Hi, we have a request from a university flight-control lab. They want a tethered, insect-sized robot with four flapping wings that students can fly in a closed box, steering in roll and pitch by driving the wings unequally. It will hit the walls and land badly, so bumps mustn't kill the drives. Students will break wings, and a broken one must come out and be replaced without scrapping its drive. They need about ten robots a year.

It has to hover with a 500 mg payload and weigh no more than 850 mg itself. With the wings beating it must stay inside a 65 mm circle, and it may stand 15 mm high at most, because that's their carrying case. It must stand on its own feet and take a flat landing at ten times its loaded weight on a single foot. Between overhauls I'd like five hours of hovering in total without payload, and ten minutes in total with it. Power and control stay on the bench. The lab has four amplifiers, each giving a sine from 0 to 1925 V, up to 400 Hz and 10 mA peak to peak, with one common return. Nothing but a fine wire tether may link the robot to them. Their cameras track 1.5 mm reflective balls and need at least four, unevenly placed.

We're the usual micro-assembly workshop: lathe, small mill, resin printer, moulding bench, ultraviolet laser, spin coater, heated press, ovens and microscopes. Etching, grinding, plating and wire work go out, and the catalogue houses supply film, sheet, adhesives and rod. Let me know what you'd build and where you see the risks.

---

**1. What the wings and drives must do**

- Loaded, the robot weighs at most 850 + 500 mg. I aim for 750 mg bare, so 1250 mg × 9.81 = 12.3 mN, or 3.07 mN a wing. Unloaded it is 1.84 mN.
- A landing at ten times that weight on one foot is 0.12 N.
- Five hours at some 330 beats a second is 6 million bends of every joint. Ten minutes loaded is 200,000.

**2. Four equal modules in a cross**

Each module has one drive and one wing, and each gets one amplifier. The middle of every wing lies about 22 mm from the centre, so unequal lift gives the same lever in roll and pitch.

The alternative is two parallel pairs. With these wings in the 65 mm circle, a tip at the end of its stroke lies 28.2 mm out and 5.9 mm to the side. The pairs could then stand only about 10 mm fore and aft of the centre, so pitch would have under half the lever of roll.

**3. A soft roll as the drive**

A piezo stack 5 mm long moves about 5 µm. For a useful stroke its crank would be under 0.01 mm long. A piezo bender moves enough, but it is brittle ceramic in a robot that hits walls.

I choose a rolled silicone actuator, 5 mm long and 5.1 mm across, that lengthens under voltage. Ten layers 0.03 mm thick carry live and return electrodes in turn.

- Field: 1925 V / 30 µm = 64 V/µm, a pressure of 0.1 MPa. Half of that acts lengthwise on 18 mm²: 0.9 N, which swings by 0.45 N at the beat.
- Layers of 0.04 mm would leave (30/40)² of it, 0.25 N, too close to the 0.2 N needed below.
- Stiffness: 0.3 MPa × 19.3 mm² / 5 mm = 1.2 N/mm.
- Current: 1.8 nF × 2π × 330 Hz × 1925 V = 7 mA peak to peak.

**4. From half a millimetre to a wing stroke**

Pins lose here: 0.02 mm of play on a 0.72 mm crank is 1.6° at each joint. I use polyimide film between stiff skins.

The main linkage is a slider-crank with a 0.719 mm crank and a 1.3 mm coupler. A travel of 0.52 mm gives 41° of stroke. A 0.45 mm crank would give 70°, but its ground film would strain by 0.1 × 0.61 / (2 × 1.1) = 2.8%, or 69 MPa. As built it is 1.6% and 41 MPa, from bending alone.

- Ground film: 0.1 mm thick with 1.1 mm free. Drive film: 0.05 mm with 0.55 mm free.
- Push needed: 0.14 N mm for air and pitching / 0.719 mm = 0.20 N, against 0.36 N rated.
- The wing's inertia is met by springs. Roll and films together give 2.2 N/mm, or 0.57 N at half travel.

The roll is too soft to guide itself. Two lighter linkages, above and below, hold its outer end straight. Their films are 0.025 mm thick, cut to two straps 0.65 mm wide, and each linkage adds only about a tenth of the main linkage's stiffness.

**5. Wings that pitch by themselves**

Four more rolls to drive the pitch would add some 400 mg of silicone alone and break the mass limit. Instead the blade hangs from a film hinge along the leading edge, and air and inertia swing it. The film is 0.025 mm thick with 0.72 mm free, so 59° strains it by 1.8%. Its stiffness, about 0.06 N mm/rad, is meant to put the pitch mode a little above the beat.

The wing is 14 mm long. Its skins are 0.07 mm thick, with a 2 µm polyester membrane on 45° ribs. The skins alone are too limp as a spar: a 0.25 mm carbon rod has 25 N mm² of bending stiffness against their 0.7.

The root sits in the crank's fork in mounting wax. At 70 °C it comes out and the linkage stays.

**6. A frame narrower than its actuator**

The end caps are 5.8 mm across, but the frame is only 2.8 mm wide. The roll bulges out through windows of 6.45 × 6.9 mm in the side plates. A closed box would have to be over twice as wide.

Frame, caps, yokes and skins are phenolic laminate. Carbon laminate is stiffer, but it conducts, and a live contact comes within 0.7 mm of the frame.

Tabs 1.0 mm long enter slots 0.24 mm wide in sheet of 0.16 mm. The 0.08 mm of play is squared in a jig and glued. Two centre frames, 4.9 mm apart, join the modules, and two braces each tie one pair of neighbours at their front corners.

The actuator's axis stands 7.5 mm above the floor, so a hanging blade clears it by 1.5 mm. Eight inner legs carry the robot.

**7. Wires and markers**

Each roll has two enamelled leads with a copper core of 0.03 mm. The live ones hang in slack loops, since that end moves, and run to a cross-shaped plate below. The returns meet on a round plate above. Five tether wires run under the lower brace, where two drops of glue take their pull off the pads. Five markers sit unevenly on top.

**8. Making, for ten robots a year**

- Sheet parts: laser-cut from phenolic laminate. No tooling is needed, and windows and slots get round corners for the beam.
- Linkages and wings: panels of skin, adhesive and film, stacked on dowels, pressed, then cut free.
- Rolls: silicone spin-coated, cut, sprayed with electrodes through a stencil, wound and held by a bonded cover.
- Connection plates: etched copper on thin FR4.
- Bought: carbon rod, tracking balls, conductive silicone adhesive, solder, glue, enamelled wire; for the box and bench, a door switch, four high-voltage relays and four high-voltage resistors of 10 MΩ.

**9. Assembly and service**

1. Wind the roll. Set it between its caps, centred by keys at the inner end and the main connectors at the outer end, which enter the 1.0 mm bore. Cure the contacts over the bare leads.
2. Stand the actuator and front plate in the lower ladder. Add the upper ladder, side plates, ribs, shelves and legs.
3. Feed the linkages in from the front and glue their ground links.
4. Wax in the wing.
5. Glue the connectors to the sliders last, with a gauge holding the wing at 12° from the radial. The laps take up 0.15 mm of roll length each way.
6. Push the modules onto the centre frames. Add plates, braces, wires and markers.

**10. Check against the brief**

- Own mass, 850 mg: met, 750 mg.
- 65 mm circle: met, 58 mm with the wings beating.
- 15 mm height: met, 13.2 mm over the markers.
- Hover with 500 mg: to be tested. My estimates run from 2.5 to 3.4 mN a wing against 3.07, so the payload is in doubt; the bare robot needs only 1.84. Much of the lift comes from the blade's fast pitching, so film the pitch on the first module and limit the voltage if it passes 59° each way. If the lift falls short, the wings must grow into the 3 mm that the circle leaves at each tip, and the drive be tuned afresh.
- Hovering life: not met as drawn, because of the live leads. Unloaded, I expect the films to stay under 50 MPa, good for some ten million beats. The live leads bend at every beat too: at full stroke I would expect about a million beats of their 0.03 mm core, or 50 minutes. It must give way to a 0.02 mm core, which isn't in the model yet and strains a third less. Copper's life goes with at least the sixth power of strain, so I expect 1.5⁶ = 11 million beats. So fine a core is harder to strip and solder, and a nicked one will break early, so the leads must be proved on a rig over 6 million beats before release. So must the rolls, whose life at 64 V/µm isn't shown. Loaded, the corners of the guide straps are the weak spot: their stress has yet to be worked out for 200,000 beats. Full stroke is for bursts only.
- Amplifiers and tether: met, 1925 V, 330 of 400 Hz and 7 of 10 mA, over four live wires and one return.
- Roll and pitch steering: to be tested. Each wing has its own channel.
- Standing on its own feet: met, on eight legs.
- Landing on one foot: met by calculation. An inner leg buckles at 0.25 N against 0.12 N, and its glue bears 0.12 / (0.42 × 0.8) = 0.4 MPa.
- Bumps: to be tested. The roll is soft and the joints are film. But a wing tip meets the wall first and no stop limits its crank, so the films' stress in a knock must be worked out before release.
- Wing change: met, by warming the wax.
- Tracking: met, five balls.

Still open: a landing tilted by more than about 5° touches a blade before any leg. The outer legs end 1.5 mm above the floor and must be lengthened to reach it. The contacts are bare and the air gaps short, so the robot belongs in its closed box, with current limit and discharge on the bench. We supply a switch for the box's door and four high-voltage relays, which go between the amplifiers and the tether. Opening the door drops the relays out and cuts off all four amplifiers. A 10 MΩ resistor from each live wire to the return, on the tether's side of the relays, then brings its roll from 1925 V down to 35 V in 4 × 10 MΩ × 1.8 nF = 0.07 s, before a hand can reach in.

design.py (build123d, millimetres) builds the pieces and their assembly, and ends with product, the parts list, where each made piece names the folder of its shop programs. Part 1 of 2:

FILE: design.py
import math

from build123d import *


# Sheet and film
# All flexures are polyimide film, which bears being bent to and fro at every beat.
PLATE = 0.16
THICK_PLATE = 0.24
GLASS = 0.12
SKIN = 0.07
FILM = 0.025  # polyimide film of the wing hinge and the guides: type HN, 2.5 GPa; a stiffer type would detune the pitch
MAIN_FILM, GROUND_FILM = 0.05, 0.1  # the same grade, for the main linkage's drive leaf and its ground leaf
BOND = 0.012  # acrylic sheet adhesive, tacked to the skins' stock and cut with it
MEMBRANE = 0.002
STACK = FILM + 2 * (BOND + SKIN)
MAIN_STACK = MAIN_FILM + 2 * (BOND + SKIN)
GROUND_STACK = GROUND_FILM + 2 * (BOND + SKIN)
PLAY = 0.08  # in a slot of the airframe, which is squared in a jig as it is glued
GLUE = 0.02  # at each face of a lap, a fork or a locating slot
LEAD_IN = 0.06  # chamfer on the end of a tab
CORNER = 0.08  # the beam's radius in inside corners
SLOT = PLATE + PLAY
TAB = 1.0

# Layout. A module's origin is where the actuator's axis meets the frame's front; x points outward.
MODULE_COUNT = 4
FRONT = 13.0
AXIS_Z = 7.5

# Airframe
FRAME_L, FRAME_H, FRAME_W = 8.4, 9.0, 2.8
INSIDE_W = FRAME_W - 2 * PLATE
SHOULDER_Z = 4.05
SHOULDER_X = -8.0
CROWN_L = 2.5
HOLLOW_X = -7.95  # deepest point of the hollow inner edge
WINDOW_X, WINDOW_L, WINDOW_H = -0.9, 6.45, 6.9
LADDER_Z = 3.87  # inner face
LADDER_TOP = LADDER_Z + PLATE
BAY = 2.3
BAY_XS = [-FRAME_L / 2 + k * BAY for k in (1, 0, -1)]
RIB_XS = [-FRAME_L / 2 + k * BAY / 2 for k in (1, -1)]
BAY_L, BAY_W = 1.7, 1.8
FRONT_PLATE_X = -0.6  # inner face
BACK_PLATE_X = -7.56  # the face that carries the actuator
POST_TAB_ZS = (-2.75, 0, 2.75)
BACK_WINDOW_Z, BACK_WINDOW_H = 3.3, 0.5
SHELF_Z = 1.77  # inner face
SHELF_L = -FRONT_PLATE_X - PLATE
GUIDE_WINDOW_W, GUIDE_WINDOW_H = 2.1, 1.0
MAIN_WINDOW_W, MAIN_WINDOW_H = 0.8, 2.1

# Legs
OUTER_LEG_AT, OUTER_LEG_L, OUTER_LEG_W, OUTER_LEG_LEAN = (-0.68, -2.8), 3.45, 0.38, 25
INNER_LEG_AT, INNER_LEG_W, INNER_LEG_RAKE = (-7.6, -3.3), 0.42, 0.2
SPUR_DROP, SPUR_L, SPUR_W, SPUR_LEAN = 0.55, 1.65, 0.3, 36

# Centre frames, braces, markers
CENTRE_Z, CENTRE_T = 2.45, THICK_PLATE
SEAT_R, SEAT_L, SEAT_W = FRONT + SHOULDER_X, 0.45, 3.2
BAR_W, OPENING_R = 0.3, 0.3
RING_BORE, RING_D = 3.0, 3.8
BRACE_W = 0.3
FOOT_L, FOOT_W = 0.8, 1.4  # a brace's foot on a frame's front corner
BRACE_Z = SHOULDER_Z + (FRAME_H / 2 - SHOULDER_Z) * FOOT_L / ((FRAME_L - CROWN_L) / 2)
BRACE_END = (FRONT - FOOT_L + BRACE_W, FRAME_W / 2 - BRACE_W / 2)
MARKER_D, MARKER_FOOT = 1.5, 0.65
MARKER_AT = (-0.45, 0.65)
MARKER_SEAT_D, BRACE_MARKER_Y = 0.9, 9.9
BRACE_MARKER_AT = (sum(BRACE_END) - BRACE_MARKER_Y, BRACE_MARKER_Y)
CENTRE_MARKER_X = -2.0

# Connection plates: copper on thin glass laminate
BOARD_T = GLASS
PAD_D, PAD_HOLE = 0.7, 0.3
RETURN_D, RETURN_X, RETURN_PAD_R = 3.6, 0.6, 0.92
LIVE_HUB_D, LIVE_ARM_R = 5.4, 6.7
LIVE_ARM_W = 1.75  # keeps the copper 0.5 from the edge
LIVE_FILLET = 0.5
LEAD_PAD_R, TETHER_PAD_R = 5.8, 2.8
SOLDER_H = 0.25

# Leads and tether: copper in red enamel of a grade that bears 3 kV. Ways are given from the robot's centre, for the right-hand module.
LEAD_D, TETHER_D = 0.08, 0.05  # over the enamel; both have a core of 0.03, fine enough to flex with the beat
RETURN_RISE, RETURN_ARCH = (5.2, 3.6, 1.6), (3.0, 2.5, 3.0)
LIVE_DROP, LIVE_LOOP = (10.6, 3.9, -1.6), (7.2, 3.8, -4.2)
TETHER_KNOT = (2.6, -2.6, -4.8)
TETHER_PITCH, TETHER_FAN = 0.06, 0.6  # between its wires on the robot, and where they trail
TACK_L, TACK_W, TACK_H = 0.9, 0.4, 0.45  # two drops of glue hold it under the lower brace and take its pull off the pads
TETHER_JOIN, TETHER_PEEL = 7.6, 9.8  # the stretch of the brace that it follows
TETHER_SAG, TETHER_END = (18, -6, -6.2), (27, -17, -7.4)

# Actuator: ten silicone layers, each with a nanotube electrode on its inner face, wound up together under a cover.
# Live and return layers alternate. A live electrode runs out at the roll's outer end only, a return electrode at its inner end only.
# At 1925 V a layer bears 64 V a micron and 0.1 MPa; the 18 mm2 of section then push with 0.9 N, which swings by 0.45 N at the beat.
ROLL_L, ROLL_D = 5.0, 5.1
ROLL_GRADE = "low-loss casting silicone, 7 Shore A, 0.3 MPa at the beat"
ROLL_RATE = 1.2  # N/mm; with the linkages' 1.0 it tunes wing and slider to just under the beat
LAYER_COUNT, LAYER_T, LAYER_TURNS, ROLL_BORE = 10, 0.03, 6.5, 1.0
LAYER_STEP = 360 / LAYER_COUNT  # each layer begins so far round from the last
EDGE_MARGIN, END_MARGIN = 0.5, 1.0  # bare silicone between an electrode and the other pole's contact, and at a layer's two ends
COVER_T, SEAM_GAP, SEAM_ANGLE = 0.08, 10, 10
CAP_D = 5.8
EAR_L, EAR_W = 0.45, 0.5
# A contact is conductive adhesive. It cures wet on the cap, round the roll's end and over the lead's bare end.
CONTACT_FLOOR, CONTACT_H = 0.05, 0.55
CONTACT_D, CONTACT_WAIST_D, CONTACT_TOP_D = 5.7, 5.4, 5.3
BEAD_W, BEAD_H, LEAD_BED = 0.36, 0.22, 0.6
BEAD_END = CAP_D / 2 + EAR_L - CORNER
INSULATOR_T = 2 * PLATE
YOKE_W, YOKE_H, YOKE_R = 2.2, 5.9, 0.6
INNER_CAP_X = BACK_PLATE_X + INSULATOR_T
ROLL_X = INNER_CAP_X + PLATE + CONTACT_FLOOR
OUTER_CAP_X = ROLL_X + ROLL_L + CONTACT_FLOOR
YOKE_X = OUTER_CAP_X + PLATE
# Two keys at the inner end and the two main connectors at the outer end pass through the caps into the bore. They centre and clock the actuator
KEY_W, KEY_HEAD_L, PILOT_L = 0.8, 0.2, 0.3
KEY_Y = MAIN_STACK / 2 + GLUE + GLASS / 2
MAIN_CONNECTOR_W, GUIDE_CONNECTOR_W = 1.2, 1.4
BEAT_HZ = 330
RATED_FORCE, PEAK_FORCE = 0.36, 0.5
WING_TORQUE = 0.14  # N mm at mid-stroke, for the air and the blade's pitching. The wing's inertia, 0.3 N mm, swings against ROLL_RATE, so the full stroke asks only 0.2 N of the electrodes.

# Linkages: slider, coupler, crank and ground link, joined by three flexures
BLOCK_L = 0.6  # from the pivot to the end of a crank's block
SLIDER_L = 0.5
CONNECTOR_SETBACK = 0.05
STROKE = 41  # short, to spare the flexures. The blade's fast pitching, which leads the stroke, gives about half of a wing's 3.4 mN of lift.
# The connectors' laps on the sliders are glued last, while a gauge holds the wing at this angle. They take up 0.15 each way of the actuator's length.
BIAS = 12  # the unpowered wing's angle from the radial; off the gauge the films draw it 5 back
MAIN_GAP = 0.55  # free length of a flexure in the drive leaf
GROUND_GAP = 1.1  # the ground flexure is thick and long, so that the push on the crank can't kink it at one end
MAIN_COUPLER = 1.3  # from flexure to flexure; its length keeps the side force on the guides small
MAIN_W, MAIN_X, MAIN_SPACER = 1.8, 0.95, 3 * PLATE
MAIN_CRANK = MAIN_SPACER + (MAIN_STACK + GROUND_STACK) / 2
GROUND_SETBACK = (GROUND_GAP - MAIN_GAP) / 2  # both flexures end at the crank's block, so the longer one's middle lies further in
GROUND_X = MAIN_X - GROUND_SETBACK
MAIN_ARM = Vector(GROUND_SETBACK, MAIN_CRANK)  # from the ground flexure to the drive flexure
MAIN_Y = -MAIN_ARM.rotate(Axis.Z, BIAS).Y  # puts the drive film on the actuator's axis
# The ground link's foot stands between the shelves, with two tabs in the front plate and an ear in each shelf
GROUND_FOOT_H, GROUND_TAB_W, GROUND_EAR_L = 2 * SHELF_Z - PLAY, 0.4, 0.2
GROUND_TAB_Z = (GROUND_FOOT_H - GROUND_TAB_W) / 2
GROUND_SLOT = GROUND_STACK + PLAY
GROUND_SLOT_Y = MAIN_Y - PLAY / 2 + BOND  # tabs and ears bear on the inner flanks of their slots
MAIN_SWING = 21  # to each side of straight
MAIN_WRIST = [-1, 9]
PRONG_L, PRONG_Z, PRONG_TIP = 1.9, 0.2, 0.35  # the tip covers the spar's rod
# The drive flexure and the slider's flexure, at rest and at both ends of the stroke
MAIN_PINS = [Vector(GROUND_X, MAIN_Y) + MAIN_ARM.rotate(Axis.Z, angle) for angle in (BIAS, STROKE / 2, -STROKE / 2)]
WRIST_X, WRIST_IN, WRIST_OUT = (pin.X - math.sqrt(MAIN_COUPLER ** 2 - pin.Y ** 2) for pin in MAIN_PINS)
TRAVEL_IN, TRAVEL_OUT = WRIST_IN - WRIST_X, WRIST_OUT - WRIST_X  # voltage only lengthens the roll; resonance carries it back past rest
TRAVEL = TRAVEL_OUT - TRAVEL_IN
THROW = (TRAVEL_IN + TRAVEL_OUT) / 2  # from rest to mid-stroke
# A guide's flexure is castellated: a strap of film at each edge, and between them a tongue of each link. It is a tenth as stiff as the main linkage.
GUIDE_GAP, GUIDE_COUPLER = 0.65, 0.9
STRAP_W, TONGUE_W, TONGUE_GAP = 0.65, 0.3, 0.2  # the straps take the main coupler's side force on edge
GUIDE_W, GUIDE_X, GUIDE_SPACER = 1.8, 0.4, THICK_PLATE
GUIDE_CRANK = GUIDE_SPACER + STACK
GUIDE_BIAS = math.degrees(math.asin(THROW / GUIDE_CRANK))
GUIDE_SWING = 38  # to each side of straight
GUIDE_WRIST = [-3, 5]
GUIDE_Z = SHELF_Z + PLATE + STACK / 2
GUIDE_CONNECTOR_Z = GUIDE_Z + GUIDE_CRANK * math.cos(math.radians(GUIDE_BIAS)) + STACK / 2 + GLUE + GLASS / 2

# Wing. Its origin is the root end of the pitch axis.
WING_L, WING_ROOT, WING_DROP, PITCH = 14.0, 1.1, 0.1, 118
# Hinge, spar and ribs give 0.06 N mm a radian, which tunes the pitch above the beat: inertia and air then swing the blade through its whole range.
HINGE_GAP = 0.72  # 1.8% of strain at full pitch
SPAR_TOP, SPAR_TIP_TOP = 0.52, 0.47
# A carbon rod gives the spar the stiffness of carbon skins: its first mode lies at 1400 Hz, and the skins bear 27 MPa at most
ROD_D, ROD_L, ROD_Z = 0.25, 10.5, 0.43
ROOT_TAB_X = BLOCK_L - WING_ROOT  # butts on the crank's block
ROOT_TAB_HEEL, ROOT_TAB_TOP, ROOT_TAB_FLAT, ROOT_TAB_END = 1.0, 1.05, 0.85, 1.8
EDGE_BAR = 0.14
BAR_LOW = -HINGE_GAP / 2 - EDGE_BAR
RIB_ROOT_W, RIB_TIP_W, RIB_RUN, RIB_ANGLE = 0.2, 0.12, 9.0, 45
RIB_FILLET, RIB_BLEND = 0.1, 0.4
ROOT_RIB_W, KNEE = 0.3, (0.1, -2.0)
RIB_TIPS = [(3.5, -5.4), (8.7, -5.6), (12.65, -3.3)]
TRAILING_LOW = (6.4, -5.9)
TIP_GUSSET = 0.5
BAY_RUN_OUT = 0.4  # the bays between the ribs are cut so far past the trailing edge
PACKER_L = 2.0

RIGHT = (Align.MIN, Align.CENTER)
LEFT = (Align.MAX, Align.CENTER)


def inside_corners(sketch):
    """The vertices at which the outline turns sharply into the piece."""
    face, around = sketch.face(), [Vector(0.01, 0).rotate(Axis.Z, a) for a in range(5, 360, 10)]
    return [v for v in face.vertices() if sum(face.is_inside(Vector(v) + step) for step in around) > 0.6 * len(around)]


def make_side_plate():
    notch_h = CENTRE_T + PLAY
    horn = (-FRAME_L, CENTRE_Z - notch_h / 2)
    with BuildPart() as part:
        with BuildSketch():
            with BuildLine():
                Polyline((0, 0), (0, SHOULDER_Z), ((CROWN_L - FRAME_L) / 2, FRAME_H / 2), (-(CROWN_L + FRAME_L) / 2, FRAME_H / 2),
                         (SHOULDER_X, SHOULDER_Z), (-FRAME_L, CENTRE_Z + notch_h / 2), horn)
                mirror(about=Plane.XZ)
                ThreePointArc(horn, (HOLLOW_X, 0), (horn[0], -horn[1]))
            make_face()
            with Locations((WINDOW_X, 0)):
                RectangleRounded(WINDOW_L, WINDOW_H, CORNER, align=LEFT, mode=Mode.SUBTRACT)
            for side in (1, -1):
                # Slots for a ladder; notches for the ribs, a shelf and a centre frame
                with Locations(*[(x, side * (LADDER_Z + PLATE / 2)) for x in BAY_XS]):
                    SlotCenterToCenter(TAB, SLOT, mode=Mode.SUBTRACT)
                with Locations(*[(x, side * (LADDER_TOP + TAB / 2)) for x in RIB_XS]):
                    SlotCenterToCenter(TAB, SLOT, rotation=90, mode=Mode.SUBTRACT)
                with Locations((0, side * (SHELF_Z + PLATE / 2))):
                    SlotCenterToCenter(2 * SHELF_L, SLOT, mode=Mode.SUBTRACT)
                with Locations((SHOULDER_X + CORNER, side * CENTRE_Z)):
                    RectangleRounded(TAB, notch_h, CORNER, align=LEFT, mode=Mode.SUBTRACT)
            with Locations(*[(x, z) for x in (FRONT_PLATE_X + PLATE / 2, BACK_PLATE_X - PLATE / 2) for z in POST_TAB_ZS]):
                SlotCenterToCenter(TAB, SLOT, rotation=90, mode=Mode.SUBTRACT)
        extrude(amount=PLATE)
    return part.part


def make_ladder():
    with BuildPart() as part:
        with BuildSketch() as sketch:
            Rectangle(-HOLLOW_X, INSIDE_W, align=LEFT)
            with Locations(*[(x, 0) for x in BAY_XS]):
                Rectangle(TAB, FRAME_W)
                RectangleRounded(BAY_L, BAY_W, CORNER, mode=Mode.SUBTRACT)
            chamfer(sketch.vertices().filter_by(lambda v: math.isclose(abs(v.Y), FRAME_W / 2)), LEAD_IN)
            with Locations(*[(x, 0) for x in (FRONT_PLATE_X + PLATE / 2, *RIB_XS, BACK_PLATE_X - PLATE / 2)]):
                SlotCenterToCenter(TAB, SLOT, rotation=90, mode=Mode.SUBTRACT)
        extrude(amount=PLATE)
    return part.part


def make_cross_rib():
    with BuildPart() as part:
        with BuildSketch() as sketch:
            Rectangle(FRAME_W, FRAME_H / 2 - LADDER_TOP, align=(Align.CENTER, Align.MIN))
            Rectangle(TAB, PLATE, align=(Align.CENTER, Align.MAX))
            chamfer(sketch.vertices().group_by(Axis.Y)[0], LEAD_IN)
        extrude(amount=PLATE)
    return part.part


def bulkhead():
    """Outline of the front and back plates: three tabs into each side plate, one into each ladder."""
    with BuildSketch() as sketch:
        Rectangle(INSIDE_W, 2 * LADDER_Z)
        Rectangle(TAB, 2 * LADDER_TOP)
        with Locations(*[(0, z) for z in POST_TAB_ZS]):
            Rectangle(FRAME_W, TAB)
        chamfer(sketch.vertices().filter_by(lambda v: math.isclose(abs(v.X), FRAME_W / 2) or math.isclose(abs(v.Y), LADDER_TOP)), LEAD_IN)
    return sketch.sketch


def key_slots():
    """For the two keys or main connectors, side by side about the actuator's axis."""
    with BuildSketch() as sketch:
        with Locations((KEY_Y, 0), (-KEY_Y, 0)):
            SlotCenterToCenter(KEY_W, GLASS + 2 * GLUE, rotation=90)
    return sketch.sketch


def make_front_plate():
    outline = bulkhead()
    window_z = GUIDE_Z + (STACK + GUIDE_WINDOW_H) / 2
    with BuildPart() as part:
        with BuildSketch():
            add(outline)
            with Locations((0, window_z), (0, -window_z)):
                RectangleRounded(GUIDE_WINDOW_W, GUIDE_WINDOW_H, CORNER, mode=Mode.SUBTRACT)
            RectangleRounded(MAIN_WINDOW_W, MAIN_WINDOW_H, CORNER, mode=Mode.SUBTRACT)
            with Locations((GROUND_SLOT_Y, GROUND_TAB_Z), (GROUND_SLOT_Y, -GROUND_TAB_Z)):
                SlotCenterToCenter(GROUND_TAB_W, GROUND_SLOT, rotation=90, mode=Mode.SUBTRACT)
        extrude(amount=PLATE)
    return part.part


def make_back_plate():
    outline, slots = bulkhead(), key_slots()
    with BuildPart() as part:
        with BuildSketch():
            add(outline)
            add(slots, mode=Mode.SUBTRACT)
            with Locations((0, BACK_WINDOW_Z), (0, -BACK_WINDOW_Z)):
                SlotOverall(BAY_W, BACK_WINDOW_H, mode=Mode.SUBTRACT)
        extrude(amount=PLATE)
    return part.part


def strip(length, width, thickness):
    """A plain rectangle of sheet that runs along +x from its origin."""
    with BuildPart() as part:
        with BuildSketch():
            Rectangle(length, width, align=RIGHT)
        extrude(amount=thickness)
    return part.part


def make_guide_shelf():
    with BuildPart() as part:
        with BuildSketch():
            Rectangle(SHELF_L, FRAME_W, align=LEFT)
            with Locations((0, GROUND_SLOT_Y)):
                RectangleRounded(2 * (GROUND_EAR_L + GLUE), GROUND_SLOT, CORNER, mode=Mode.SUBTRACT)
        extrude(amount=PLATE)
    return part.part


def make_outer_leg():
    return strip(OUTER_LEG_L, OUTER_LEG_W, PLATE)


def make_inner_leg():
    length, half = AXIS_Z + INNER_LEG_AT[1], INNER_LEG_W / 2
    with BuildPart() as part:
        with BuildSketch() as sketch:
            Polygon((half, 0), (-half, 0), (-half - INNER_LEG_RAKE, -length), (half - INNER_LEG_RAKE, -length), align=None)
            with Locations((0, -SPUR_DROP)):
                Rectangle(SPUR_L, SPUR_W, rotation=-90 - SPUR_LEAN, align=RIGHT)
            fillet(sketch.vertices().sort_by_distance((-half, -2 * SPUR_DROP, 0))[0], CORNER)
        extrude(amount=PLATE)
    return part.part


def make_centre_frame():
    """An octagon with a seat for each module, and a ring on four spokes."""
    seat_in = SEAT_R - SEAT_L
    bar_r = (SEAT_R + SEAT_W / 2) / math.sqrt(2) - BAR_W
    with BuildPart() as part:
        with BuildSketch() as sketch:
            Rectangle(2 * SEAT_R, 2 * SEAT_R)
            Rectangle(2 * (bar_r + BAR_W), 2 * (bar_r + BAR_W), rotation=45, mode=Mode.INTERSECT)
            with BuildSketch(mode=Mode.SUBTRACT) as openings:
                Rectangle(2 * seat_in, 2 * seat_in)
                Rectangle(2 * bar_r, 2 * bar_r, rotation=45, mode=Mode.INTERSECT)
                Circle(RING_D / 2, mode=Mode.SUBTRACT)
                with PolarLocations(0, MODULE_COUNT):
                    Rectangle(SEAT_R, BAR_W, align=RIGHT, mode=Mode.SUBTRACT)
                fillet(openings.vertices(), OPENING_R)
            Circle(RING_BORE / 2, mode=Mode.SUBTRACT)
            with PolarLocations(SEAT_R, MODULE_COUNT):  # tongues go between the side plates, up to the back plate
                Rectangle(FRONT + BACK_PLATE_X - PLATE - SEAT_R, INSIDE_W - PLAY, align=RIGHT)
        extrude(amount=CENTRE_T)
    return part.part


def brace_outline():
    """Ties the front corners of two neighbouring modules. Its origin is the robot's centre."""
    (x, y), middle = BRACE_END, sum(BRACE_END) / 2
    with BuildSketch() as sketch:
        with Locations((middle, middle)):
            Rectangle((x - y) * math.sqrt(2), BRACE_W, rotation=-45)
        with Locations((FRONT - FOOT_L / 2, (FRAME_W - FOOT_W) / 2)):
            Rectangle(FOOT_L, FOOT_W)
        with Locations(((FRAME_W - FOOT_W) / 2, FRONT - FOOT_L / 2)):
            Rectangle(FOOT_W, FOOT_L)
    return sketch.sketch


def make_lower_brace():
    return layer(brace_outline(), PLATE)


def make_upper_brace():
    outline = brace_outline()
    with BuildPart() as part:
        with BuildSketch():
            add(outline)
            with Locations(BRACE_MARKER_AT):
                Circle(MARKER_SEAT_D / 2)
        extrude(amount=PLATE)
    return part.part


def make_marker():
    with BuildPart() as part:
        with Locations((0, 0, MARKER_FOOT)):
            Sphere(MARKER_D / 2)
        split(bisect_by=Plane.XY)
    return part.part


def make_return_plate():
    with BuildPart() as part:
        with BuildSketch():
            Circle(RETURN_D / 2)
            Circle(PAD_HOLE / 2, mode=Mode.SUBTRACT)
        extrude(amount=BOARD_T)
    return part.part


def make_live_plate():
    with BuildPart() as part:
        with BuildSketch() as sketch:
            Circle(LIVE_HUB_D / 2)
            with PolarLocations(0, MODULE_COUNT):
                Rectangle(LIVE_ARM_R, LIVE_ARM_W, align=RIGHT)
            fillet(sketch.vertices().filter_by(lambda v: Vector(v).length < LIVE_HUB_D), LIVE_FILLET)
            Circle(RING_BORE / 2, mode=Mode.SUBTRACT)
            with PolarLocations(LEAD_PAD_R, MODULE_COUNT):
                Circle(PAD_HOLE / 2, mode=Mode.SUBTRACT)
        extrude(amount=BOARD_T)
    return part.part


def make_solder_bead():
    with BuildPart() as part:
        with BuildSketch(Plane.XZ):
            with BuildLine():
                Polyline((0, SOLDER_H), (0, 0), (PAD_D / 2, 0))
                TangentArc((0, SOLDER_H), (PAD_D / 2, 0), tangent=(1, 0))
            make_face()
        revolve(axis=Axis.Z)
    return part.part


def make_tether_tack():
    """A drop of glue that hangs under the brace, with the tether's wires through it along x."""
    with BuildPart() as part:
        Box(TACK_L, TACK_W, TACK_H, align=(Align.CENTER, Align.CENTER, Align.MAX))
        fillet(part.edges().filter_by(lambda e: e.center().Z < 0), TACK_W / 3)
        with BuildSketch(Plane.YZ):
            with Locations((0, -TETHER_PITCH * (MODULE_COUNT / 2 + 1))):
                SlotCenterToCenter(TETHER_PITCH * MODULE_COUNT, TETHER_PITCH, rotation=90)
        extrude(amount=TACK_L, both=True, mode=Mode.SUBTRACT)
    return part.part


def winding():
    """Centre, inner radius and first angle of each arc of a layer, from the bore outward. Turned by LAYER_STEP, a layer lies close on the last."""
    hub = Vector(0, LAYER_T / 2 / math.sin(math.radians(LAYER_STEP / 2)))
    return [(hub.rotate(Axis.Z, (k + 0.5) * LAYER_STEP), ROLL_BORE / 2 + k * LAYER_T, k * LAYER_STEP % 360) for k in range(round(LAYER_TURNS * LAYER_COUNT))]


def roll_layer():
    with BuildPart() as part:
        with BuildSketch():
            with BuildLine():
                sides = [[CenterArc(centre, radius + depth, angle, LAYER_STEP) for centre, radius, angle in winding()] for depth in (0, LAYER_T)]
                Line(sides[0][0] @ 0, sides[1][0] @ 0)
                Line(sides[0][-1] @ 1, sides[1][-1] @ 1)
            make_face()
        extrude(amount=ROLL_L)
    return part.part


def make_live_layer():
    """Its electrode covers the inner face from z = EDGE_MARGIN to the outer end."""
    return roll_layer()


def make_return_layer():
    """Its electrode covers the inner face from the inner end to z = ROLL_L - EDGE_MARGIN."""
    return roll_layer()


def make_roll_cover():
    """Bonded over the ends of all layers, it keeps the roll from unwinding. Its own ends leave the seam."""
    with BuildPart() as part:
        with BuildSketch(Plane.XZ):
            with Locations((ROLL_D / 2, 0)):
                Rectangle(COVER_T, ROLL_L, align=(Align.MAX, Align.MIN))
        revolve(axis=Axis.Z, revolution_arc=360 - SEAM_GAP)
    return part.part


def make_contact():
    """Wets the edges of five electrodes, flares out to the cap's rim, and runs on along the ear as a bead over the lead."""
    foot, top = (CONTACT_D / 2, 0), (CONTACT_TOP_D / 2, CONTACT_H)
    with BuildPart() as part:
        with BuildSketch(Plane.XZ):
            with BuildLine():
                Polyline(top, (ROLL_D / 2, CONTACT_H), (ROLL_D / 2, CONTACT_FLOOR), (ROLL_BORE / 2, CONTACT_FLOOR), (ROLL_BORE / 2, 0), foot)
                ThreePointArc(foot, (CONTACT_WAIST_D / 2, CONTACT_H / 2), top)
            make_face()
        revolve(axis=Axis.Z)
        with BuildSketch(Plane.YZ.offset(BEAD_END)) as bead:
            Rectangle(BEAD_W, BEAD_H, align=(Align.CENTER, Align.MIN))
            fillet(bead.vertices().group_by(Axis.Y)[-1], BEAD_W / 3)
        extrude(amount=CONTACT_TOP_D / 2 - BEAD_END)
        with BuildSketch(Plane.YZ.offset(BEAD_END)):
            with Locations((0, BEAD_H / 2)):
                Circle(LEAD_D / 2)
        extrude(amount=-LEAD_BED, mode=Mode.SUBTRACT)
    return part.part


def make_end_cap():
    slots = key_slots()
    with BuildPart() as part:
        with BuildSketch():
            Circle(CAP_D / 2)
            Rectangle(CAP_D / 2 + EAR_L, EAR_W, align=RIGHT)
            add(slots, mode=Mode.SUBTRACT)
        extrude(amount=PLATE)
    return part.part


def make_insulator():
    both_keys = key_slots().bounding_box().size
    with BuildPart() as part:
        with BuildSketch():
            RectangleRounded(YOKE_W, YOKE_H, YOKE_R)
            RectangleRounded(both_keys.X, both_keys.Y, CORNER, mode=Mode.SUBTRACT)
        extrude(amount=INSULATOR_T)
    return part.part


def make_yoke():
    slots = key_slots()
    with BuildPart() as part:
        with BuildSketch():
            RectangleRounded(YOKE_W, YOKE_H, YOKE_R)
            add(slots, mode=Mode.SUBTRACT)
            with Locations((0, GUIDE_CONNECTOR_Z), (0, -GUIDE_CONNECTOR_Z)):
                SlotCenterToCenter(TAB, GLASS + 2 * GLUE, mode=Mode.SUBTRACT)
        extrude(amount=PLATE)
    return part.part


def tenoned(length, width, tenon_l, tenon_w):
    with BuildPart() as part:
        with BuildSketch() as sketch:
            Rectangle(length, width, align=RIGHT)
            Rectangle(tenon_l, tenon_w, align=LEFT)
            chamfer(sketch.vertices().group_by(Axis.X)[0], LEAD_IN)
        extrude(amount=GLASS)
    return part.part


def make_key():
    return tenoned(KEY_HEAD_L, MAIN_CONNECTOR_W, ROLL_X + PILOT_L - BACK_PLATE_X + PLATE, KEY_W)


def make_main_connector():
    """One on each side of the slider, so that the push is in line with the film and the pair can't buckle sideways"""
    length = WRIST_X - MAIN_GAP / 2 - CONNECTOR_SETBACK - YOKE_X - PLATE
    return tenoned(length, MAIN_CONNECTOR_W, 2 * PLATE + CONTACT_FLOOR + PILOT_L, KEY_W)


def make_guide_connector():
    length = GUIDE_X - THROW - GUIDE_COUPLER - GUIDE_GAP / 2 - CONNECTOR_SETBACK - YOKE_X - PLATE
    return tenoned(length, GUIDE_CONNECTOR_W, PLATE, TAB)


# A leaf of a linkage is one laminate of skin, film and skin. Its outlines lie about the flexure at the crank, with the crank along +x.
def link_outline(start, end, width):
    with BuildSketch() as sketch:
        with Locations((start, 0)):
            Rectangle(end - start, width, align=RIGHT)
    return sketch.sketch


def cheek_outline():
    """One side of the main crank, with the prong that holds the wing. Up is -y."""
    with BuildSketch() as sketch:
        Polygon((MAIN_GAP / 2, MAIN_W / 2), (MAIN_GAP / 2, -MAIN_W / 2), (BLOCK_L, -MAIN_W / 2), (PRONG_L, -PRONG_Z - PRONG_TIP), (PRONG_L, -PRONG_Z),
                (BLOCK_L, -PRONG_Z), (BLOCK_L, MAIN_W / 2), align=None)
        fillet(inside_corners(sketch), CORNER)
    return sketch.sketch


def ground_cheek_outline():
    return Pos(GROUND_SETBACK, 0) * cheek_outline()


def main_ground_outline():
    with BuildSketch() as sketch:
        with Locations((-GROUND_X, 0)):
            Rectangle(GROUND_X - GROUND_GAP / 2, MAIN_W, align=RIGHT)
            Rectangle(SHELF_L, GROUND_FOOT_H, align=LEFT)
            Rectangle(GROUND_EAR_L, 2 * (SHELF_Z + PLATE - GLUE), align=LEFT)
        with Locations(*[(-GROUND_X - SHELF_L, side * GROUND_TAB_Z) for side in (1, -1)]):
            Rectangle(PLATE, GROUND_TAB_W, align=LEFT)
        chamfer(sketch.vertices().group_by(Axis.X)[0], LEAD_IN)
        fillet(inside_corners(sketch), CORNER)
    return sketch.sketch


def main_coupler_outline():
    return link_outline(MAIN_GAP / 2 - MAIN_COUPLER, -MAIN_GAP / 2, MAIN_W)


def main_slider_outline():
    return link_outline(-MAIN_COUPLER - MAIN_GAP / 2 - SLIDER_L, -MAIN_COUPLER - MAIN_GAP / 2, MAIN_W)


def main_drive_outline():
    return link_outline(-MAIN_COUPLER - MAIN_GAP / 2 - SLIDER_L, -MAIN_GAP / 2, MAIN_W)


def castellated(start, end, tongue_at_start, tongue_at_end):
    """A link of a guide, with a tongue at each end that meets a flexure."""
    reach = (GUIDE_GAP - TONGUE_GAP) / 2
    body, tongues = link_outline(start, end, GUIDE_W), link_outline(start - reach * tongue_at_start, end + reach * tongue_at_end, TONGUE_W)
    with BuildSketch() as sketch:
        add([body, tongues])
        fillet(inside_corners(sketch), CORNER)
    return sketch.sketch


def guide_crank_outline(tongue=True):
    return castellated(GUIDE_GAP / 2, BLOCK_L, True, False) if tongue else link_outline(GUIDE_GAP / 2, BLOCK_L, GUIDE_W)


def guide_ground_outline(tongue=True):
    ends = (-GUIDE_X - SHELF_L, -GUIDE_GAP / 2)
    return castellated(*ends, False, True) if tongue else link_outline(*ends, GUIDE_W)


def guide_coupler_outline():
    return castellated(GUIDE_GAP / 2 - GUIDE_COUPLER, -GUIDE_GAP / 2, True, True)


def guide_slider_outline():
    return castellated(-GUIDE_COUPLER - GUIDE_GAP / 2 - SLIDER_L, -GUIDE_COUPLER - GUIDE_GAP / 2, False, True)


def strap_window(x=0, length=GUIDE_GAP):
    """What is cut from a guide's film between the two straps of a flexure."""
    with BuildSketch() as sketch:
        with Locations((x, 0)):
            RectangleRounded(length, GUIDE_W - 2 * STRAP_W, CORNER)
    return sketch.sketch


def guide_drive_outline():
    body, window = link_outline(-GUIDE_COUPLER - GUIDE_GAP / 2 - SLIDER_L, -GUIDE_GAP / 2, GUIDE_W), strap_window(-GUIDE_COUPLER)
    with BuildSketch() as sketch:
        add(body)
        add(window, mode=Mode.SUBTRACT)
    return sketch.sketch


def layer(outline, thickness):
    with BuildPart() as part:
        extrude(outline, amount=thickness, dir=(0, 0, 1))
    return part.part


def flexure_radius(gap, angle):
    """Of a film's middle plane, bent by this angle within its gap."""
    return gap / 2 / math.tan(math.radians(angle / 2))


def flexure_film(crank, tail, width, thickness, gap, angle, straps=False):
    """The core of a leaf: flat inside the crank, bent in the gap as it sits at rest, flat again along its tail."""
    window = Rot(0, angle / 2, 0) * strap_window(length=gap * math.cos(math.radians(angle / 2)))
    with BuildPart() as part:
        with BuildSketch(Plane.XZ):
            with BuildLine():
                sides = [JernArc((gap / 2, z), (-1, 0), flexure_radius(gap, angle) - z, -angle) for z in (-thickness / 2, thickness / 2)]
                for end in (0, 1):
                    Line(sides[0] @ end, sides[1] @ end)
            make_face()
        extrude(amount=width / 2, both=True)
        if straps:
            extrude(window, amount=gap, both=True, mode=Mode.SUBTRACT)
        extrude(crank, amount=thickness / 2, both=True)
        extrude(Rot(0, angle, 0) * tail, amount=thickness / 2, both=True)
    return part.part


MAIN_FLEXURE = (MAIN_W, MAIN_FILM, MAIN_GAP, BIAS)
GROUND_FLEXURE = (MAIN_W, GROUND_FILM, GROUND_GAP, BIAS)
GUIDE_FLEXURE = (GUIDE_W, FILM, GUIDE_GAP, GUIDE_BIAS)


def make_main_ground_film():
    return flexure_film(ground_cheek_outline(), main_ground_outline(), *GROUND_FLEXURE)


def make_main_drive_film():
    return flexure_film(cheek_outline(), main_drive_outline(), *MAIN_FLEXURE)


def make_main_ground_skin():
    return layer(main_ground_outline(), SKIN)


def make_main_coupler_skin():
    return layer(main_coupler_outline(), SKIN)


def make_main_slider_skin():
    return layer(main_slider_outline(), SKIN)


def make_cheek_skin():
    return layer(cheek_outline(), SKIN)


def make_main_spacer():
    return layer(link_outline(MAIN_GAP / 2, BLOCK_L, MAIN_W), MAIN_SPACER)


def make_guide_ground_film():
    return flexure_film(guide_crank_outline(tongue=False), guide_ground_outline(tongue=False), *GUIDE_FLEXURE, straps=True)


def make_guide_drive_film():
    return flexure_film(guide_crank_outline(tongue=False), guide_drive_outline(), *GUIDE_FLEXURE, straps=True)


def make_guide_ground_skin():
    return layer(guide_ground_outline(), SKIN)


def make_guide_coupler_skin():
    return layer(guide_coupler_outline(), SKIN)


def make_guide_slider_skin():
    return layer(guide_slider_outline(), SKIN)


def make_guide_crank_skin():
    return layer(guide_crank_outline(), SKIN)


def make_guide_spacer():
    return layer(link_outline(TONGUE_GAP / 2, BLOCK_L, GUIDE_W), GUIDE_SPACER)


def spar_outline():
    """The leading edge above the hinge, with the tab that the crank's prongs hold."""
    with BuildSketch() as sketch:
        Polygon((ROOT_TAB_X, HINGE_GAP / 2), (WING_L, HINGE_GAP / 2), (WING_L, SPAR_TIP_TOP), (ROOT_TAB_END, SPAR_TOP), (ROOT_TAB_FLAT, ROOT_TAB_TOP),
                (0, ROOT_TAB_TOP), (ROOT_TAB_X, ROOT_TAB_HEEL), align=None)
    return sketch.sketch


def blade_outline():
    """All of the wing that lies below the hinge."""
    root, tip = (0, -HINGE_GAP / 2), (WING_L, -HINGE_GAP / 2)
    with BuildSketch() as sketch:
        with BuildLine():
            Polyline(RIB_TIPS[0], KNEE, root, tip)
            heel = ThreePointArc(RIB_TIPS[0], TRAILING_LOW, RIB_TIPS[1])
            belly = TangentArc(RIB_TIPS[1], RIB_TIPS[2], tangent=heel % 1)
            TangentArc(RIB_TIPS[2], tip, tangent=belly % 1)
        make_face()
    return sketch.sketch


def wing_outline():
    spar, blade = spar_outline(), blade_outline()
    with BuildSketch() as sketch:
        Rectangle(WING_L, HINGE_GAP, align=RIGHT)
        add([spar, blade])
        fillet(sketch.vertices().sort_by_distance((0, HINGE_GAP / 2, 0))[0], CORNER)
    return sketch.sketch


def wing_bays():
    """The three openings that leave the bar below the hinge, the tapered ribs and the gusset at the tip."""
    slope, low, far = math.tan(math.radians(RIB_ANGLE)), TRAILING_LOW[1] - BAY_RUN_OUT, WING_L + BAY_RUN_OUT
    (knee_x, knee_y), (tip_x, tip_y) = KNEE, RIB_TIPS[0]
    with BuildSketch() as sketch:
        Polygon((ROOT_RIB_W, BAR_LOW), (knee_x + ROOT_RIB_W, knee_y), (tip_x + RIB_TIP_W + (tip_y - low) / slope, low), (far, low),
                (far, BAR_LOW - (TIP_GUSSET + BAY_RUN_OUT) * slope), (WING_L - TIP_GUSSET, BAR_LOW), align=None)
        with Locations(*[Pos(x + (y + HINGE_GAP / 2) / slope, -HINGE_GAP / 2) * Rot(0, 0, -RIB_ANGLE) for x, y in RIB_TIPS[1:]]):
            Polygon((0, -RIB_ROOT_W / 2), (RIB_RUN, -RIB_TIP_W / 2), (RIB_RUN, RIB_TIP_W / 2), (0, RIB_ROOT_W / 2), align=None, mode=Mode.SUBTRACT)
        fillet(sketch.vertices().group_by(Axis.Y)[-1].sort_by(Axis.X)[2::2], RIB_FILLET)
        fillet(sketch.vertices().group_by(Axis.Y)[-1].sort_by(Axis.X)[:1] + sketch.vertices().group_by(Axis.Y)[-1].sort_by(Axis.X)[1::2], RIB_BLEND)
    return sketch.sketch


def ribbed(outline, thickness):
    bays = wing_bays()
    with BuildPart() as part:
        with BuildSketch():
            add(outline)
            add(bays, mode=Mode.SUBTRACT)
        extrude(amount=thickness, dir=(0, 0, 1))
    return part.part


def make_spar_skin():
    return layer(spar_outline(), SKIN)


def make_wing_frame_skin():
    return ribbed(blade_outline(), SKIN)


def make_hinge_film():
    return ribbed(wing_outline(), FILM)


def make_membrane():
    """The laminate's last layer: it lies on the outer face of one frame skin, on a sheet of adhesive of its own."""
    return layer(blade_outline(), MEMBRANE)


def make_spar_rod():
    """Its root end is dressed to a cone, which leads the wing into the fork."""
    with BuildPart() as part:
        Cylinder(ROD_D / 2, ROD_L, align=(Align.CENTER, Align.CENTER, Align.MIN))
        chamfer(part.edges().sort_by(Axis.Z)[0], LEAD_IN)
    return part.part


def make_root_packer():
    """Backs the spar's tab above the rod, and fills the fork beside it"""
    tab = spar_outline()
    with BuildPart() as part:
        with BuildSketch():
            add(tab)
            with Locations((ROOT_TAB_X, ROD_Z + ROD_D / 2)):
                Rectangle(PACKER_L, ROOT_TAB_TOP, align=Align.MIN, mode=Mode.INTERSECT)
        extrude(amount=THICK_PLATE, dir=(0, 0, 1))
    return part.part


def across(x):
    """Sheet that stands across the actuator's axis, from x outward."""
    return Location(Plane.YZ.offset(x))


def lengthwise(y):
    """Sheet that stands along the module, from y toward -y."""
    return Pos(0, y, 0) * Rot(90, 0, 0)


def skins(place, stack=STACK):
    """The two skins of a laminate whose film lies in this place's xy plane."""
    return [place * Pos(0, 0, -stack / 2), place * Pos(0, 0, stack / 2 - SKIN)]


class Linkage:
    """Places in one slider-crank. base: x outward from the ground flexure, z toward the slider."""

    def __init__(self, base, crank, angle, coupler, stack=STACK, ground_stack=STACK, setback=0):
        self.base = base
        self.pivot = base * Rot(0, -angle, 0)
        self.crank = self.pivot * Pos(setback, 0, 0)
        self.pin = self.crank * Pos(0, 0, crank)
        self.wrist = self.pin * Rot(0, angle, 0) * Pos(-coupler, 0, 0)
        self.ground_skins = skins(base, ground_stack)
        self.crank_skins = skins(self.crank, ground_stack) + skins(self.pin, stack)
        self.drive_skins = skins(self.pin * Rot(0, angle, 0), stack)
        self.spacer = self.crank * Pos(0, 0, ground_stack / 2)


def way(place, x, y, z):
    return [round(v, 4) for v in (place * Pos(x, y, z)).position - place.position]


def point(place, x=0, y=0, z=0):
    return [round(v, 4) for v in (place * Pos(x, y, z)).position]


if __name__ == "__main__":
    HUB = Pos(0, 0, AXIS_Z)
    OVER = [Rot(0, 0, 0), Rot(180, 0, 0)]
    SPINS = [Rot(0, 0, 360 / MODULE_COUNT * k) for k in range(MODULE_COUNT)]  # right, back, left, front
    TURNS = [HUB * spin for spin in SPINS]
    MODULES = [turn * Pos(FRONT, 0, 0) for turn in TURNS]
    HALVES = [module * over for module in MODULES for over in OVER]
    LEG_FACES = [module * lengthwise(y) for module in MODULES for y in (FRAME_W / 2 + PLATE, -FRAME_W / 2)]
    CAPS = [module * cap for module in MODULES for cap in (across(INNER_CAP_X), across(YOKE_X) * OVER[1])]
    FORK = [lengthwise(y + GLASS / 2) for y in (KEY_Y, -KEY_Y)]
    ROLLS = [module * across(ROLL_X) for module in MODULES]
    LAYERS = [roll * Rot(0, 0, k * LAYER_STEP) for roll in ROLLS for k in range(LAYER_COUNT)]
    MAINS = [Linkage(module * Pos(GROUND_X, MAIN_Y, 0) * Rot(-90, 0, 0), MAIN_CRANK, BIAS, MAIN_COUPLER, MAIN_STACK, GROUND_STACK, GROUND_SETBACK)
             for module in MODULES]
    GUIDES = [Linkage(half * Pos(GUIDE_X, 0, GUIDE_Z), GUIDE_CRANK, GUIDE_BIAS, GUIDE_COUPLER) for half in HALVES]
    WINGS = [main.crank * Pos(WING_ROOT, WING_DROP, (GROUND_STACK + STACK) / 2 + GLUE) * OVER[1] for main in MAINS]
    UPPER_BRACE = TURNS[1] * Pos(0, 0, BRACE_Z)
    LOWER_BRACE = TURNS[3] * Pos(0, 0, -BRACE_Z - PLATE)
    RETURN_PLATE = HUB * Pos(RETURN_X, 0, CENTRE_Z + CENTRE_T / 2)
    LIVE_PLATE = HUB * Rot(0, 0, 45) * Pos(0, 0, -CENTRE_Z - CENTRE_T / 2 - BOARD_T)
    RETURN_PADS = [RETURN_PLATE * spin * Rot(0, 0, 45) * Pos(RETURN_PAD_R, 0, BOARD_T) for spin in SPINS] + [RETURN_PLATE * Pos(0, 0, BOARD_T)]
    LEAD_PADS = [LIVE_PLATE * spin * Pos(LEAD_PAD_R, 0, BOARD_T) for spin in SPINS]
    TETHER_PADS = [LIVE_PLATE * spin * Pos(TETHER_PAD_R, 0, 0) * OVER[1] for spin in SPINS]
    TACKS = [LOWER_BRACE * Pos(sum(BRACE_END) - y, y, 0) * Rot(0, 0, 135) for y in (TETHER_JOIN, TETHER_PEEL)]
    MARKERS = [MODULES[0] * Pos(*MARKER_AT, LADDER_TOP), MODULES[1] * Pos(*MARKER_AT, BRACE_Z + PLATE), MODULES[3] * Pos(*MARKER_AT, LADDER_TOP),
               UPPER_BRACE * Pos(*BRACE_MARKER_AT, PLATE), HUB * Pos(CENTRE_MARKER_X, 0, CENTRE_Z + CENTRE_T / 2)]

    def copies(piece, places):
        return [place * piece for place in places]

    assembly = Compound(children=[
        *copies(make_centre_frame(), [HUB * Pos(0, 0, z - CENTRE_T / 2) for z in (-CENTRE_Z, CENTRE_Z)]),  # Centre frame
        *copies(make_side_plate(), [half * lengthwise(FRAME_W / 2) for half in HALVES]),  # Side plate
        *copies(make_ladder(), [half * Pos(0, 0, LADDER_Z) for half in HALVES]),  # Ladder
        *copies(make_cross_rib(), [half * Pos(0, 0, LADDER_TOP) * across(x - PLATE / 2) for half in HALVES for x in RIB_XS]),  # Cross rib
        *copies(make_front_plate(), [module * across(FRONT_PLATE_X) for module in MODULES]),  # Front plate
        *copies(make_back_plate(), [module * across(BACK_PLATE_X - PLATE) for module in MODULES]),  # Back plate
        *copies(make_guide_shelf(), [module * Pos(0, 0, z) for module in MODULES for z in (SHELF_Z, -SHELF_Z - PLATE)]),  # Guide shelf
        *copies(make_outer_leg(), [face * Pos(*OUTER_LEG_AT) * Rot(0, 0, OUTER_LEG_LEAN - 90) for face in LEG_FACES]),  # Outer leg
        *copies(make_inner_leg(), [face * Pos(*INNER_LEG_AT) for face in LEG_FACES]),  # Inner leg
        UPPER_BRACE * make_upper_brace(),  # Upper brace-1
        LOWER_BRACE * make_lower_brace(),  # Lower brace-1
        *copies(make_marker(), MARKERS),  # Marker
        RETURN_PLATE * make_return_plate(),  # Return plate-1
        LIVE_PLATE * make_live_plate(),  # Live plate-1
        *copies(make_solder_bead(), RETURN_PADS + LEAD_PADS + TETHER_PADS),  # Solder bead
        *copies(make_tether_tack(), TACKS),  # Tether tack
        *copies(make_key(), [module * Pos(BACK_PLATE_X - PLATE, 0, 0) * Rot(0, 0, 180) * tine for module in MODULES for tine in FORK]),  # Key
        *copies(make_insulator(), [module * across(BACK_PLATE_X) for module in MODULES]),  # Insulator
        *copies(make_end_cap(), CAPS),  # End cap
        *copies(make_contact(), [cap * Pos(0, 0, PLATE) for cap in CAPS]),  # Contact
        *copies(make_live_layer(), LAYERS[0::2]),  # Live layer
        *copies(make_return_layer(), LAYERS[1::2]),  # Return layer
        *copies(make_roll_cover(), [roll * Rot(0, 0, SEAM_ANGLE) for roll in ROLLS]),  # Roll cover
        *copies(make_yoke(), [module * across(YOKE_X) for module in MODULES]),  # Yoke
        *copies(make_main_connector(), [module * Pos(YOKE_X + PLATE, 0, 0) * tine for module in MODULES for tine in FORK]),  # Main connector
        *copies(make_guide_connector(), [half * Pos(YOKE_X + PLATE, 0, GUIDE_CONNECTOR_Z - GLASS / 2) for half in HALVES]),  # Guide connector
        *copies(make_main_ground_film(), [main.pivot for main in MAINS]),  # Main ground film
        *copies(make_main_drive_film(), [main.pin for main in MAINS]),  # Main drive film
        *copies(make_main_ground_skin(), [place for main in MAINS for place in main.ground_skins]),  # Main ground skin
        *copies(make_main_coupler_skin(), [place for main in MAINS for place in main.drive_skins]),  # Main coupler skin
        *copies(make_main_slider_skin(), [place for main in MAINS for place in main.drive_skins]),  # Main slider skin
        *copies(make_cheek_skin(), [place for main in MAINS for place in main.crank_skins]),  # Cheek skin
        *copies(make_main_spacer(), [main.spacer for main in MAINS]),  # Main spacer
        *copies(make_guide_ground_film(), [guide.pivot for guide in GUIDES]),  # Guide ground film
        *copies(make_guide_drive_film(), [guide.pin for guide in GUIDES]),  # Guide drive film
        *copies(make_guide_ground_skin(), [place for guide in GUIDES for place in guide.ground_skins]),  # Guide ground skin
        *copies(make_guide_coupler_skin(), [place for guide in GUIDES for place in guide.drive_skins]),  # Guide coupler skin
        *copies(make_guide_slider_skin(), [place for guide in GUIDES for place in guide.drive_skins]),  # Guide slider skin
        *copies(make_guide_crank_skin(), [place for guide in GUIDES for place in guide.crank_skins]),  # Guide crank skin
        *copies(make_guide_spacer(), [guide.spacer for guide in GUIDES]),  # Guide spacer
        *copies(make_spar_skin(), [place for wing in WINGS for place in skins(wing)]),  # Spar skin
        *copies(make_wing_frame_skin(), [place for wing in WINGS for place in skins(wing)]),  # Wing frame skin
        *copies(make_hinge_film(), [wing * Pos(0, 0, -FILM / 2) for wing in WINGS]),  # Hinge film
        *copies(make_membrane(), [wing * Pos(0, 0, STACK / 2 + BOND) for wing in WINGS]),  # Membrane
        *copies(make_spar_rod(), [wing * Pos(ROOT_TAB_X, ROD_Z, -(STACK + ROD_D) / 2) * Rot(0, 90, 0) for wing in WINGS]),  # Spar rod
        *copies(make_root_packer(), [wing * Pos(0, 0, -STACK / 2 - BOND - THICK_PLATE) for wing in WINGS]),  # Root packer
    ])

    CARBON = {"material": "phenolic laminate", "finish": "#1e1c1c plastic"}
    GLASS_LAMINATE = {"material": "phenolic laminate", "finish": "#d9d2b8 plastic"}
    POLYIMIDE = {"material": "polyimide film", "finish": "#d9a21b plastic", "flexible": True}
    ELASTOMER = {"material": "silicone", "grade": ROLL_GRADE}
    KINDS = [
        (CARBON, ["Centre frame", "Side plate", "Ladder", "Cross rib", "Front plate", "Back plate", "Guide shelf", "Outer leg", "Inner leg", "Upper brace", "Lower brace",
                  "End cap", "Yoke", "Main ground skin", "Main coupler skin", "Main slider skin", "Cheek skin", "Main spacer", "Guide ground skin",
                  "Guide coupler skin", "Guide slider skin", "Guide crank skin", "Guide spacer", "Spar skin", "Wing frame skin", "Root packer"]),
        (GLASS_LAMINATE, ["Insulator", "Key", "Main connector", "Guide connector"]),
        (POLYIMIDE, ["Main ground film", "Main drive film", "Guide ground film", "Guide drive film", "Hinge film"]),
        ({"material": "PET", "finish": "clear", "flexible": True}, ["Membrane"]),
        ({**ELASTOMER, "finish": "#3a3230 paint"}, ["Live layer", "Return layer"]),
        ({**ELASTOMER, "finish": "#6e5646 plastic"}, ["Roll cover"]),
        ({"material": "FR4", "finish": "#cdb98f plastic"}, ["Return plate", "Live plate"]),
    ]
    pieces = {name: {"folder": name.lower().replace(" ", "_"), **kind} for kind, names in KINDS for name in names}
    pieces["Marker"] = {"bought": "retroreflective tracking ball 1.5 mm", "material": "PS", "finish": "#b9babc paint", "grams": 0.002}
    pieces["Spar rod"] = {"bought": f"pultruded carbon fibre rod {ROD_D} x {ROD_L} mm, 130 GPa", "finish": "#1e1c1c plastic", "grams": 0.0008}
    pieces["Contact"] = {"bought": "conductive RTV silicone adhesive, neutral-curing (alkoxy), graphite-filled, 5 ohm cm", "material": "silicone", "finish": "#34363b plastic", "grams": 0.0033}
    pieces["Solder bead"] = {"bought": "solder Sn96.5Ag3Cu0.5", "finish": "tin", "grams": 0.0004}
    pieces["Tether tack"] = {"bought": "cyanoacrylate resin, gel", "finish": "#4a3a36 plastic", "grams": 0.0001}

    bodies, joins, joints, loops, springs, drives, cables, order = {"frame": []}, [], [], [], [], [], [], []
    UP, DOWN, OUTWARD, INWARD = (0, 0, 1), (0, 0, -1), (1, 0, 0), (-1, 0, 0)

    def own(name, index, count=1):
        """The copies of a piece that belong to module or linkage number index, when each has count of them."""
        return [f"{name}-{index * count + k + 1}" for k in range(count)]

    def glue(firsts, seconds):
        joins.extend([a, b, "glue"] for a in firsts for b in seconds)

    def put(names, place=None, toward=None, travel=3):
        return {"put": names, "from": way(place, *toward), "travel": travel} if toward else {"put": names}

    def laminate(films, pairs, place):
        """Whole panels, stacked on dowels and pressed. The skins of a face are one panel until the leaf is cut free; they are listed singly"""
        return [*[put([film], place, UP) for film in films], *[put([pair[face]], place, side) for face, side in enumerate((DOWN, UP)) for pair in pairs]]

    def add_airframe(k, module):
        sides, ladders, ribs, shelves = own("Side plate", k, 2), own("Ladder", k, 2), own("Cross rib", k, 4), own("Guide shelf", k, 2)
        front, back = own("Front plate", k), own("Back plate", k)
        legs = list(zip(own("Outer leg", k, 2), own("Inner leg", k, 2)))
        # Ribs, shelves and centre frames are also glued in the side plates' notches; only their larger glue faces are listed
        glue(sides, ladders + front + back)
        glue(front, ladders + shelves)
        glue(back, ladders + own("Centre frame", 0, 2))
        for n in (0, 1):
            glue([ladders[n]], ribs[2 * n:2 * n + 2])
            glue([sides[n]], legs[n])
        return [put(ladders[1:]), put([f"@actuator {k + 1}"], module, UP, 9), {"put": front, "path": [way(module, 0, 0, SLOT), way(module, 3, 0, 0)]},
                put(ladders[:1], module, UP), put(sides[:1], module, (0, 1, 0)), put(sides[1:], module, (0, -1, 0)),
                put(ribs[:2], module, UP), put(ribs[2:], module, DOWN), put(shelves, module, OUTWARD),
                put(list(legs[0]), module, (0, 1, 0)), put(list(legs[1]), module, (0, -1, 0))]

    def add_actuator(k, module):
        (inner_cap, outer_cap), (inner_contact, outer_contact) = own("End cap", k, 2), own("Contact", k, 2)
        back, keys, insulator, cover, yoke = own("Back plate", k), own("Key", k, 2), own("Insulator", k), own("Roll cover", k), own("Yoke", k)
        mains, guides = own("Main connector", k, 2), own("Guide connector", k, 2)
        layers = [name for pair in zip(own("Live layer", k, LAYER_COUNT // 2), own("Return layer", k, LAYER_COUNT // 2)) for name in pair]
        glue(insulator, back + keys + [inner_cap])
        glue([inner_contact], [inner_cap] + layers + cover)
        glue(cover, layers)
        glue([outer_cap], [outer_contact] + yoke)
        glue(yoke, mains + guides)
        name, slider = f"actuator {k + 1}", f"slider {k + 1}"
        bodies[slider] = [outer_contact, outer_cap, *yoke, *mains, *guides]
        # The slide has no rail and no stops: the three linkages guide it, and the roll is its drive and its return spring
        joints.append({"name": name, "type": "slide", "on": "frame", "moves": slider, "at": point(module, OUTER_CAP_X), "axis": way(module, *OUTWARD),
                       "range": [round(TRAVEL_IN, 3), round(TRAVEL_OUT, 3)]})
        springs.extend({"copy": copy, "from": ["frame", point(module, ROLL_X)], "to": [slider, point(module, ROLL_X + ROLL_L)],
                        "rate": round(ROLL_RATE / (LAYER_COUNT + 1), 3)} for copy in layers + cover)
        drives.append({"joint": name, "by": [layers[0], outer_cap], "rated": RATED_FORCE, "peak": PEAK_FORCE, "speed": round(math.pi * BEAT_HZ * TRAVEL)})
        order.append({"group": f"roll {k + 1}", "steps": [{"put": [copy], "in_place": "wound"} for copy in layers + cover]})
        order.append({"group": f"live end {k + 1}", "steps": [put([outer_cap]), put(yoke, module, OUTWARD), *[put([blade], module, OUTWARD) for blade in mains + guides]]})
        order.append({"group": name, "steps": [
            put(back), *[put([key], module, INWARD) for key in keys], put(insulator, module, OUTWARD), put([inner_cap], module, OUTWARD),
            put([f"@roll {k + 1}"], module, OUTWARD), put([f"@live end {k + 1}"], module, OUTWARD), {"put": [inner_contact, outer_contact], "in_place": "poured"}]})

    def add_linkage(kind, index, k, link, name, mounts):
        """kind: Main or Guide; index counts the linkages of that kind; k is the module; mounts hold the ground link."""
        main = kind == "Main"
        ground_film, drive_film, spacer = (own(f"{kind} {part}", index) for part in ("ground film", "drive film", "spacer"))
        ground, coupler, slider = (own(f"{kind} {part} skin", index, 2) for part in ("ground", "coupler", "slider"))
        crank = own("Cheek skin" if main else "Guide crank skin", index, 4)
        glue(ground_film, ground + crank[:2])
        glue(drive_film, slider + coupler + crank[2:])
        for inner, outer in (ground, coupler, slider):  # a link's two skins are bonded through the film, not to each other
            glue([inner], [outer])
        glue(spacer, crank[1:3])
        for connector, skin in zip(own(f"{kind} connector", index, 2 if main else 1), reversed(slider)):
            glue([connector], [skin])
        glue(mounts, ground if main else ground[:1])
        bodies[f"slider {k + 1}"] += slider
        # The films bend between the links; they are listed with the crank
        bodies[f"{name} crank"] = crank + spacer + ground_film + drive_film
        bodies[f"{name} coupler"] = coupler
        axis = way(link.base, 0, 1, 0)
        rest, reach, wrist = (BIAS, MAIN_SWING, MAIN_WRIST) if main else (GUIDE_BIAS, GUIDE_SWING, GUIDE_WRIST)
        joints.append({"name": name, "type": "hinge", "on": "frame", "moves": f"{name} crank", "at": point(link.base), "axis": axis,
                       "range": [round(rest - reach, 1), round(rest + reach, 1)], "flexes": ground_film[0]})
        joints.append({"name": f"{name} wrist", "type": "hinge", "on": f"slider {k + 1}", "moves": f"{name} coupler", "at": point(link.wrist), "axis": axis,
                       "range": wrist, "flexes": drive_film[0]})
        # The loop closes at the drive film's second flexure; there is no pin
        loops.append({"between": [f"{name} coupler", f"{name} crank"], "at": point(link.pin), "axis": axis, "flexes": drive_film[0]})
        order.append({"group": f"{name} ground leaf", "steps": laminate(ground_film, [ground, crank[:2]], link.base)})
        order.append({"group": f"{name} linkage", "steps": [
            *laminate(drive_film, [slider, coupler, crank[2:]], link.base), put(spacer, link.crank, DOWN), put([f"@{name} ground leaf"], link.crank, DOWN)]})
        return [put([f"@{name} linkage"], link.base, OUTWARD, 5)]

    def add_wing(k, wing):
        spars, frames, cheeks = own("Spar skin", k, 2), own("Wing frame skin", k, 2), own("Cheek skin", k, 4)
        film, membrane, rod, packer = (own(part, k) for part in ("Hinge film", "Membrane", "Spar rod", "Root packer"))
        glue(film, spars + frames)
        glue(membrane, frames[1:])
        glue(spars[:1], rod + packer)
        # The root is glued into the fork with mounting wax. Warmed to 70 C it lets go, so a wing is changed without harm to the linkage.
        glue(packer, cheeks[2:3])
        glue(spars[1:], cheeks[1:2])
        bodies[f"stroke {k + 1} crank"] += spars + rod + packer
        bodies[f"wing {k + 1}"] = frames + film + membrane  # the film's upper edge stays in the spar
        joints.append({"name": f"pitch {k + 1}", "type": "hinge", "on": f"stroke {k + 1} crank", "moves": f"wing {k + 1}", "at": point(wing, WING_L / 2),
                       "axis": way(wing, *OUTWARD), "range": [-PITCH / 2, PITCH / 2], "flexes": film[0], "holds_by": "load"})
        order.append({"group": f"wing {k + 1}", "steps": [
            *laminate(film, [spars, frames], wing), put(membrane, wing, UP), put(rod, wing, DOWN), put(packer, wing, DOWN)]})
        return [put([f"@wing {k + 1}"], wing, OUTWARD)]

    for k, module in enumerate(MODULES):
        add_actuator(k, module)
        steps = add_airframe(k, module)
        steps += add_linkage("Main", k, k, MAINS[k], f"stroke {k + 1}", own("Front plate", k))
        for n, level in enumerate(("upper", "lower")):
            steps += add_linkage("Guide", 2 * k + n, k, GUIDES[2 * k + n], f"{level} guide {k + 1}", own("Guide shelf", 2 * k + n))
        steps += add_wing(k, WINGS[k])
        order.append({"group": f"module {k + 1}", "steps": steps})

    beads, tacks = own("Solder bead", 0, len(RETURN_PADS + LEAD_PADS + TETHER_PADS)), own("Tether tack", 0, len(TACKS))
    order += [put(["@module 1"]), put(own("Centre frame", 0, 2), HUB, INWARD, 6),
              *[put([f"@module {k + 1}"], MODULES[k], OUTWARD, 6) for k in range(1, MODULE_COUNT)],
              put(["Live plate-1"], HUB, DOWN, 6), put(["Lower brace-1"], HUB, DOWN, 4), put(["Return plate-1", "Upper brace-1"], HUB, UP, 4),
              *[{"put": [drop], "in_place": "poured"} for drop in beads + tacks], put(own("Marker", 0, len(MARKERS)), HUB, UP, 4)]
    joins.extend([bead, "Return plate-1" if n < len(RETURN_PADS) else "Live plate-1", "solder"] for n, bead in enumerate(beads))
    glue(["Centre frame-1"], ["Live plate-1"])
    glue(["Centre frame-2"], ["Return plate-1", "Marker-5"])
    # A brace's foot rests on a side plate's edge, and 0.14 of glue fills the room between it and the ladder.
    glue(["Upper brace-1"], ["Ladder-3", "Ladder-5", "Marker-2", "Marker-4"])
    glue(["Lower brace-1"], ["Ladder-2", "Ladder-8", *tacks])
    glue(["Marker-1"], ["Ladder-1"])
    glue(["Marker-3"], ["Ladder-7"])
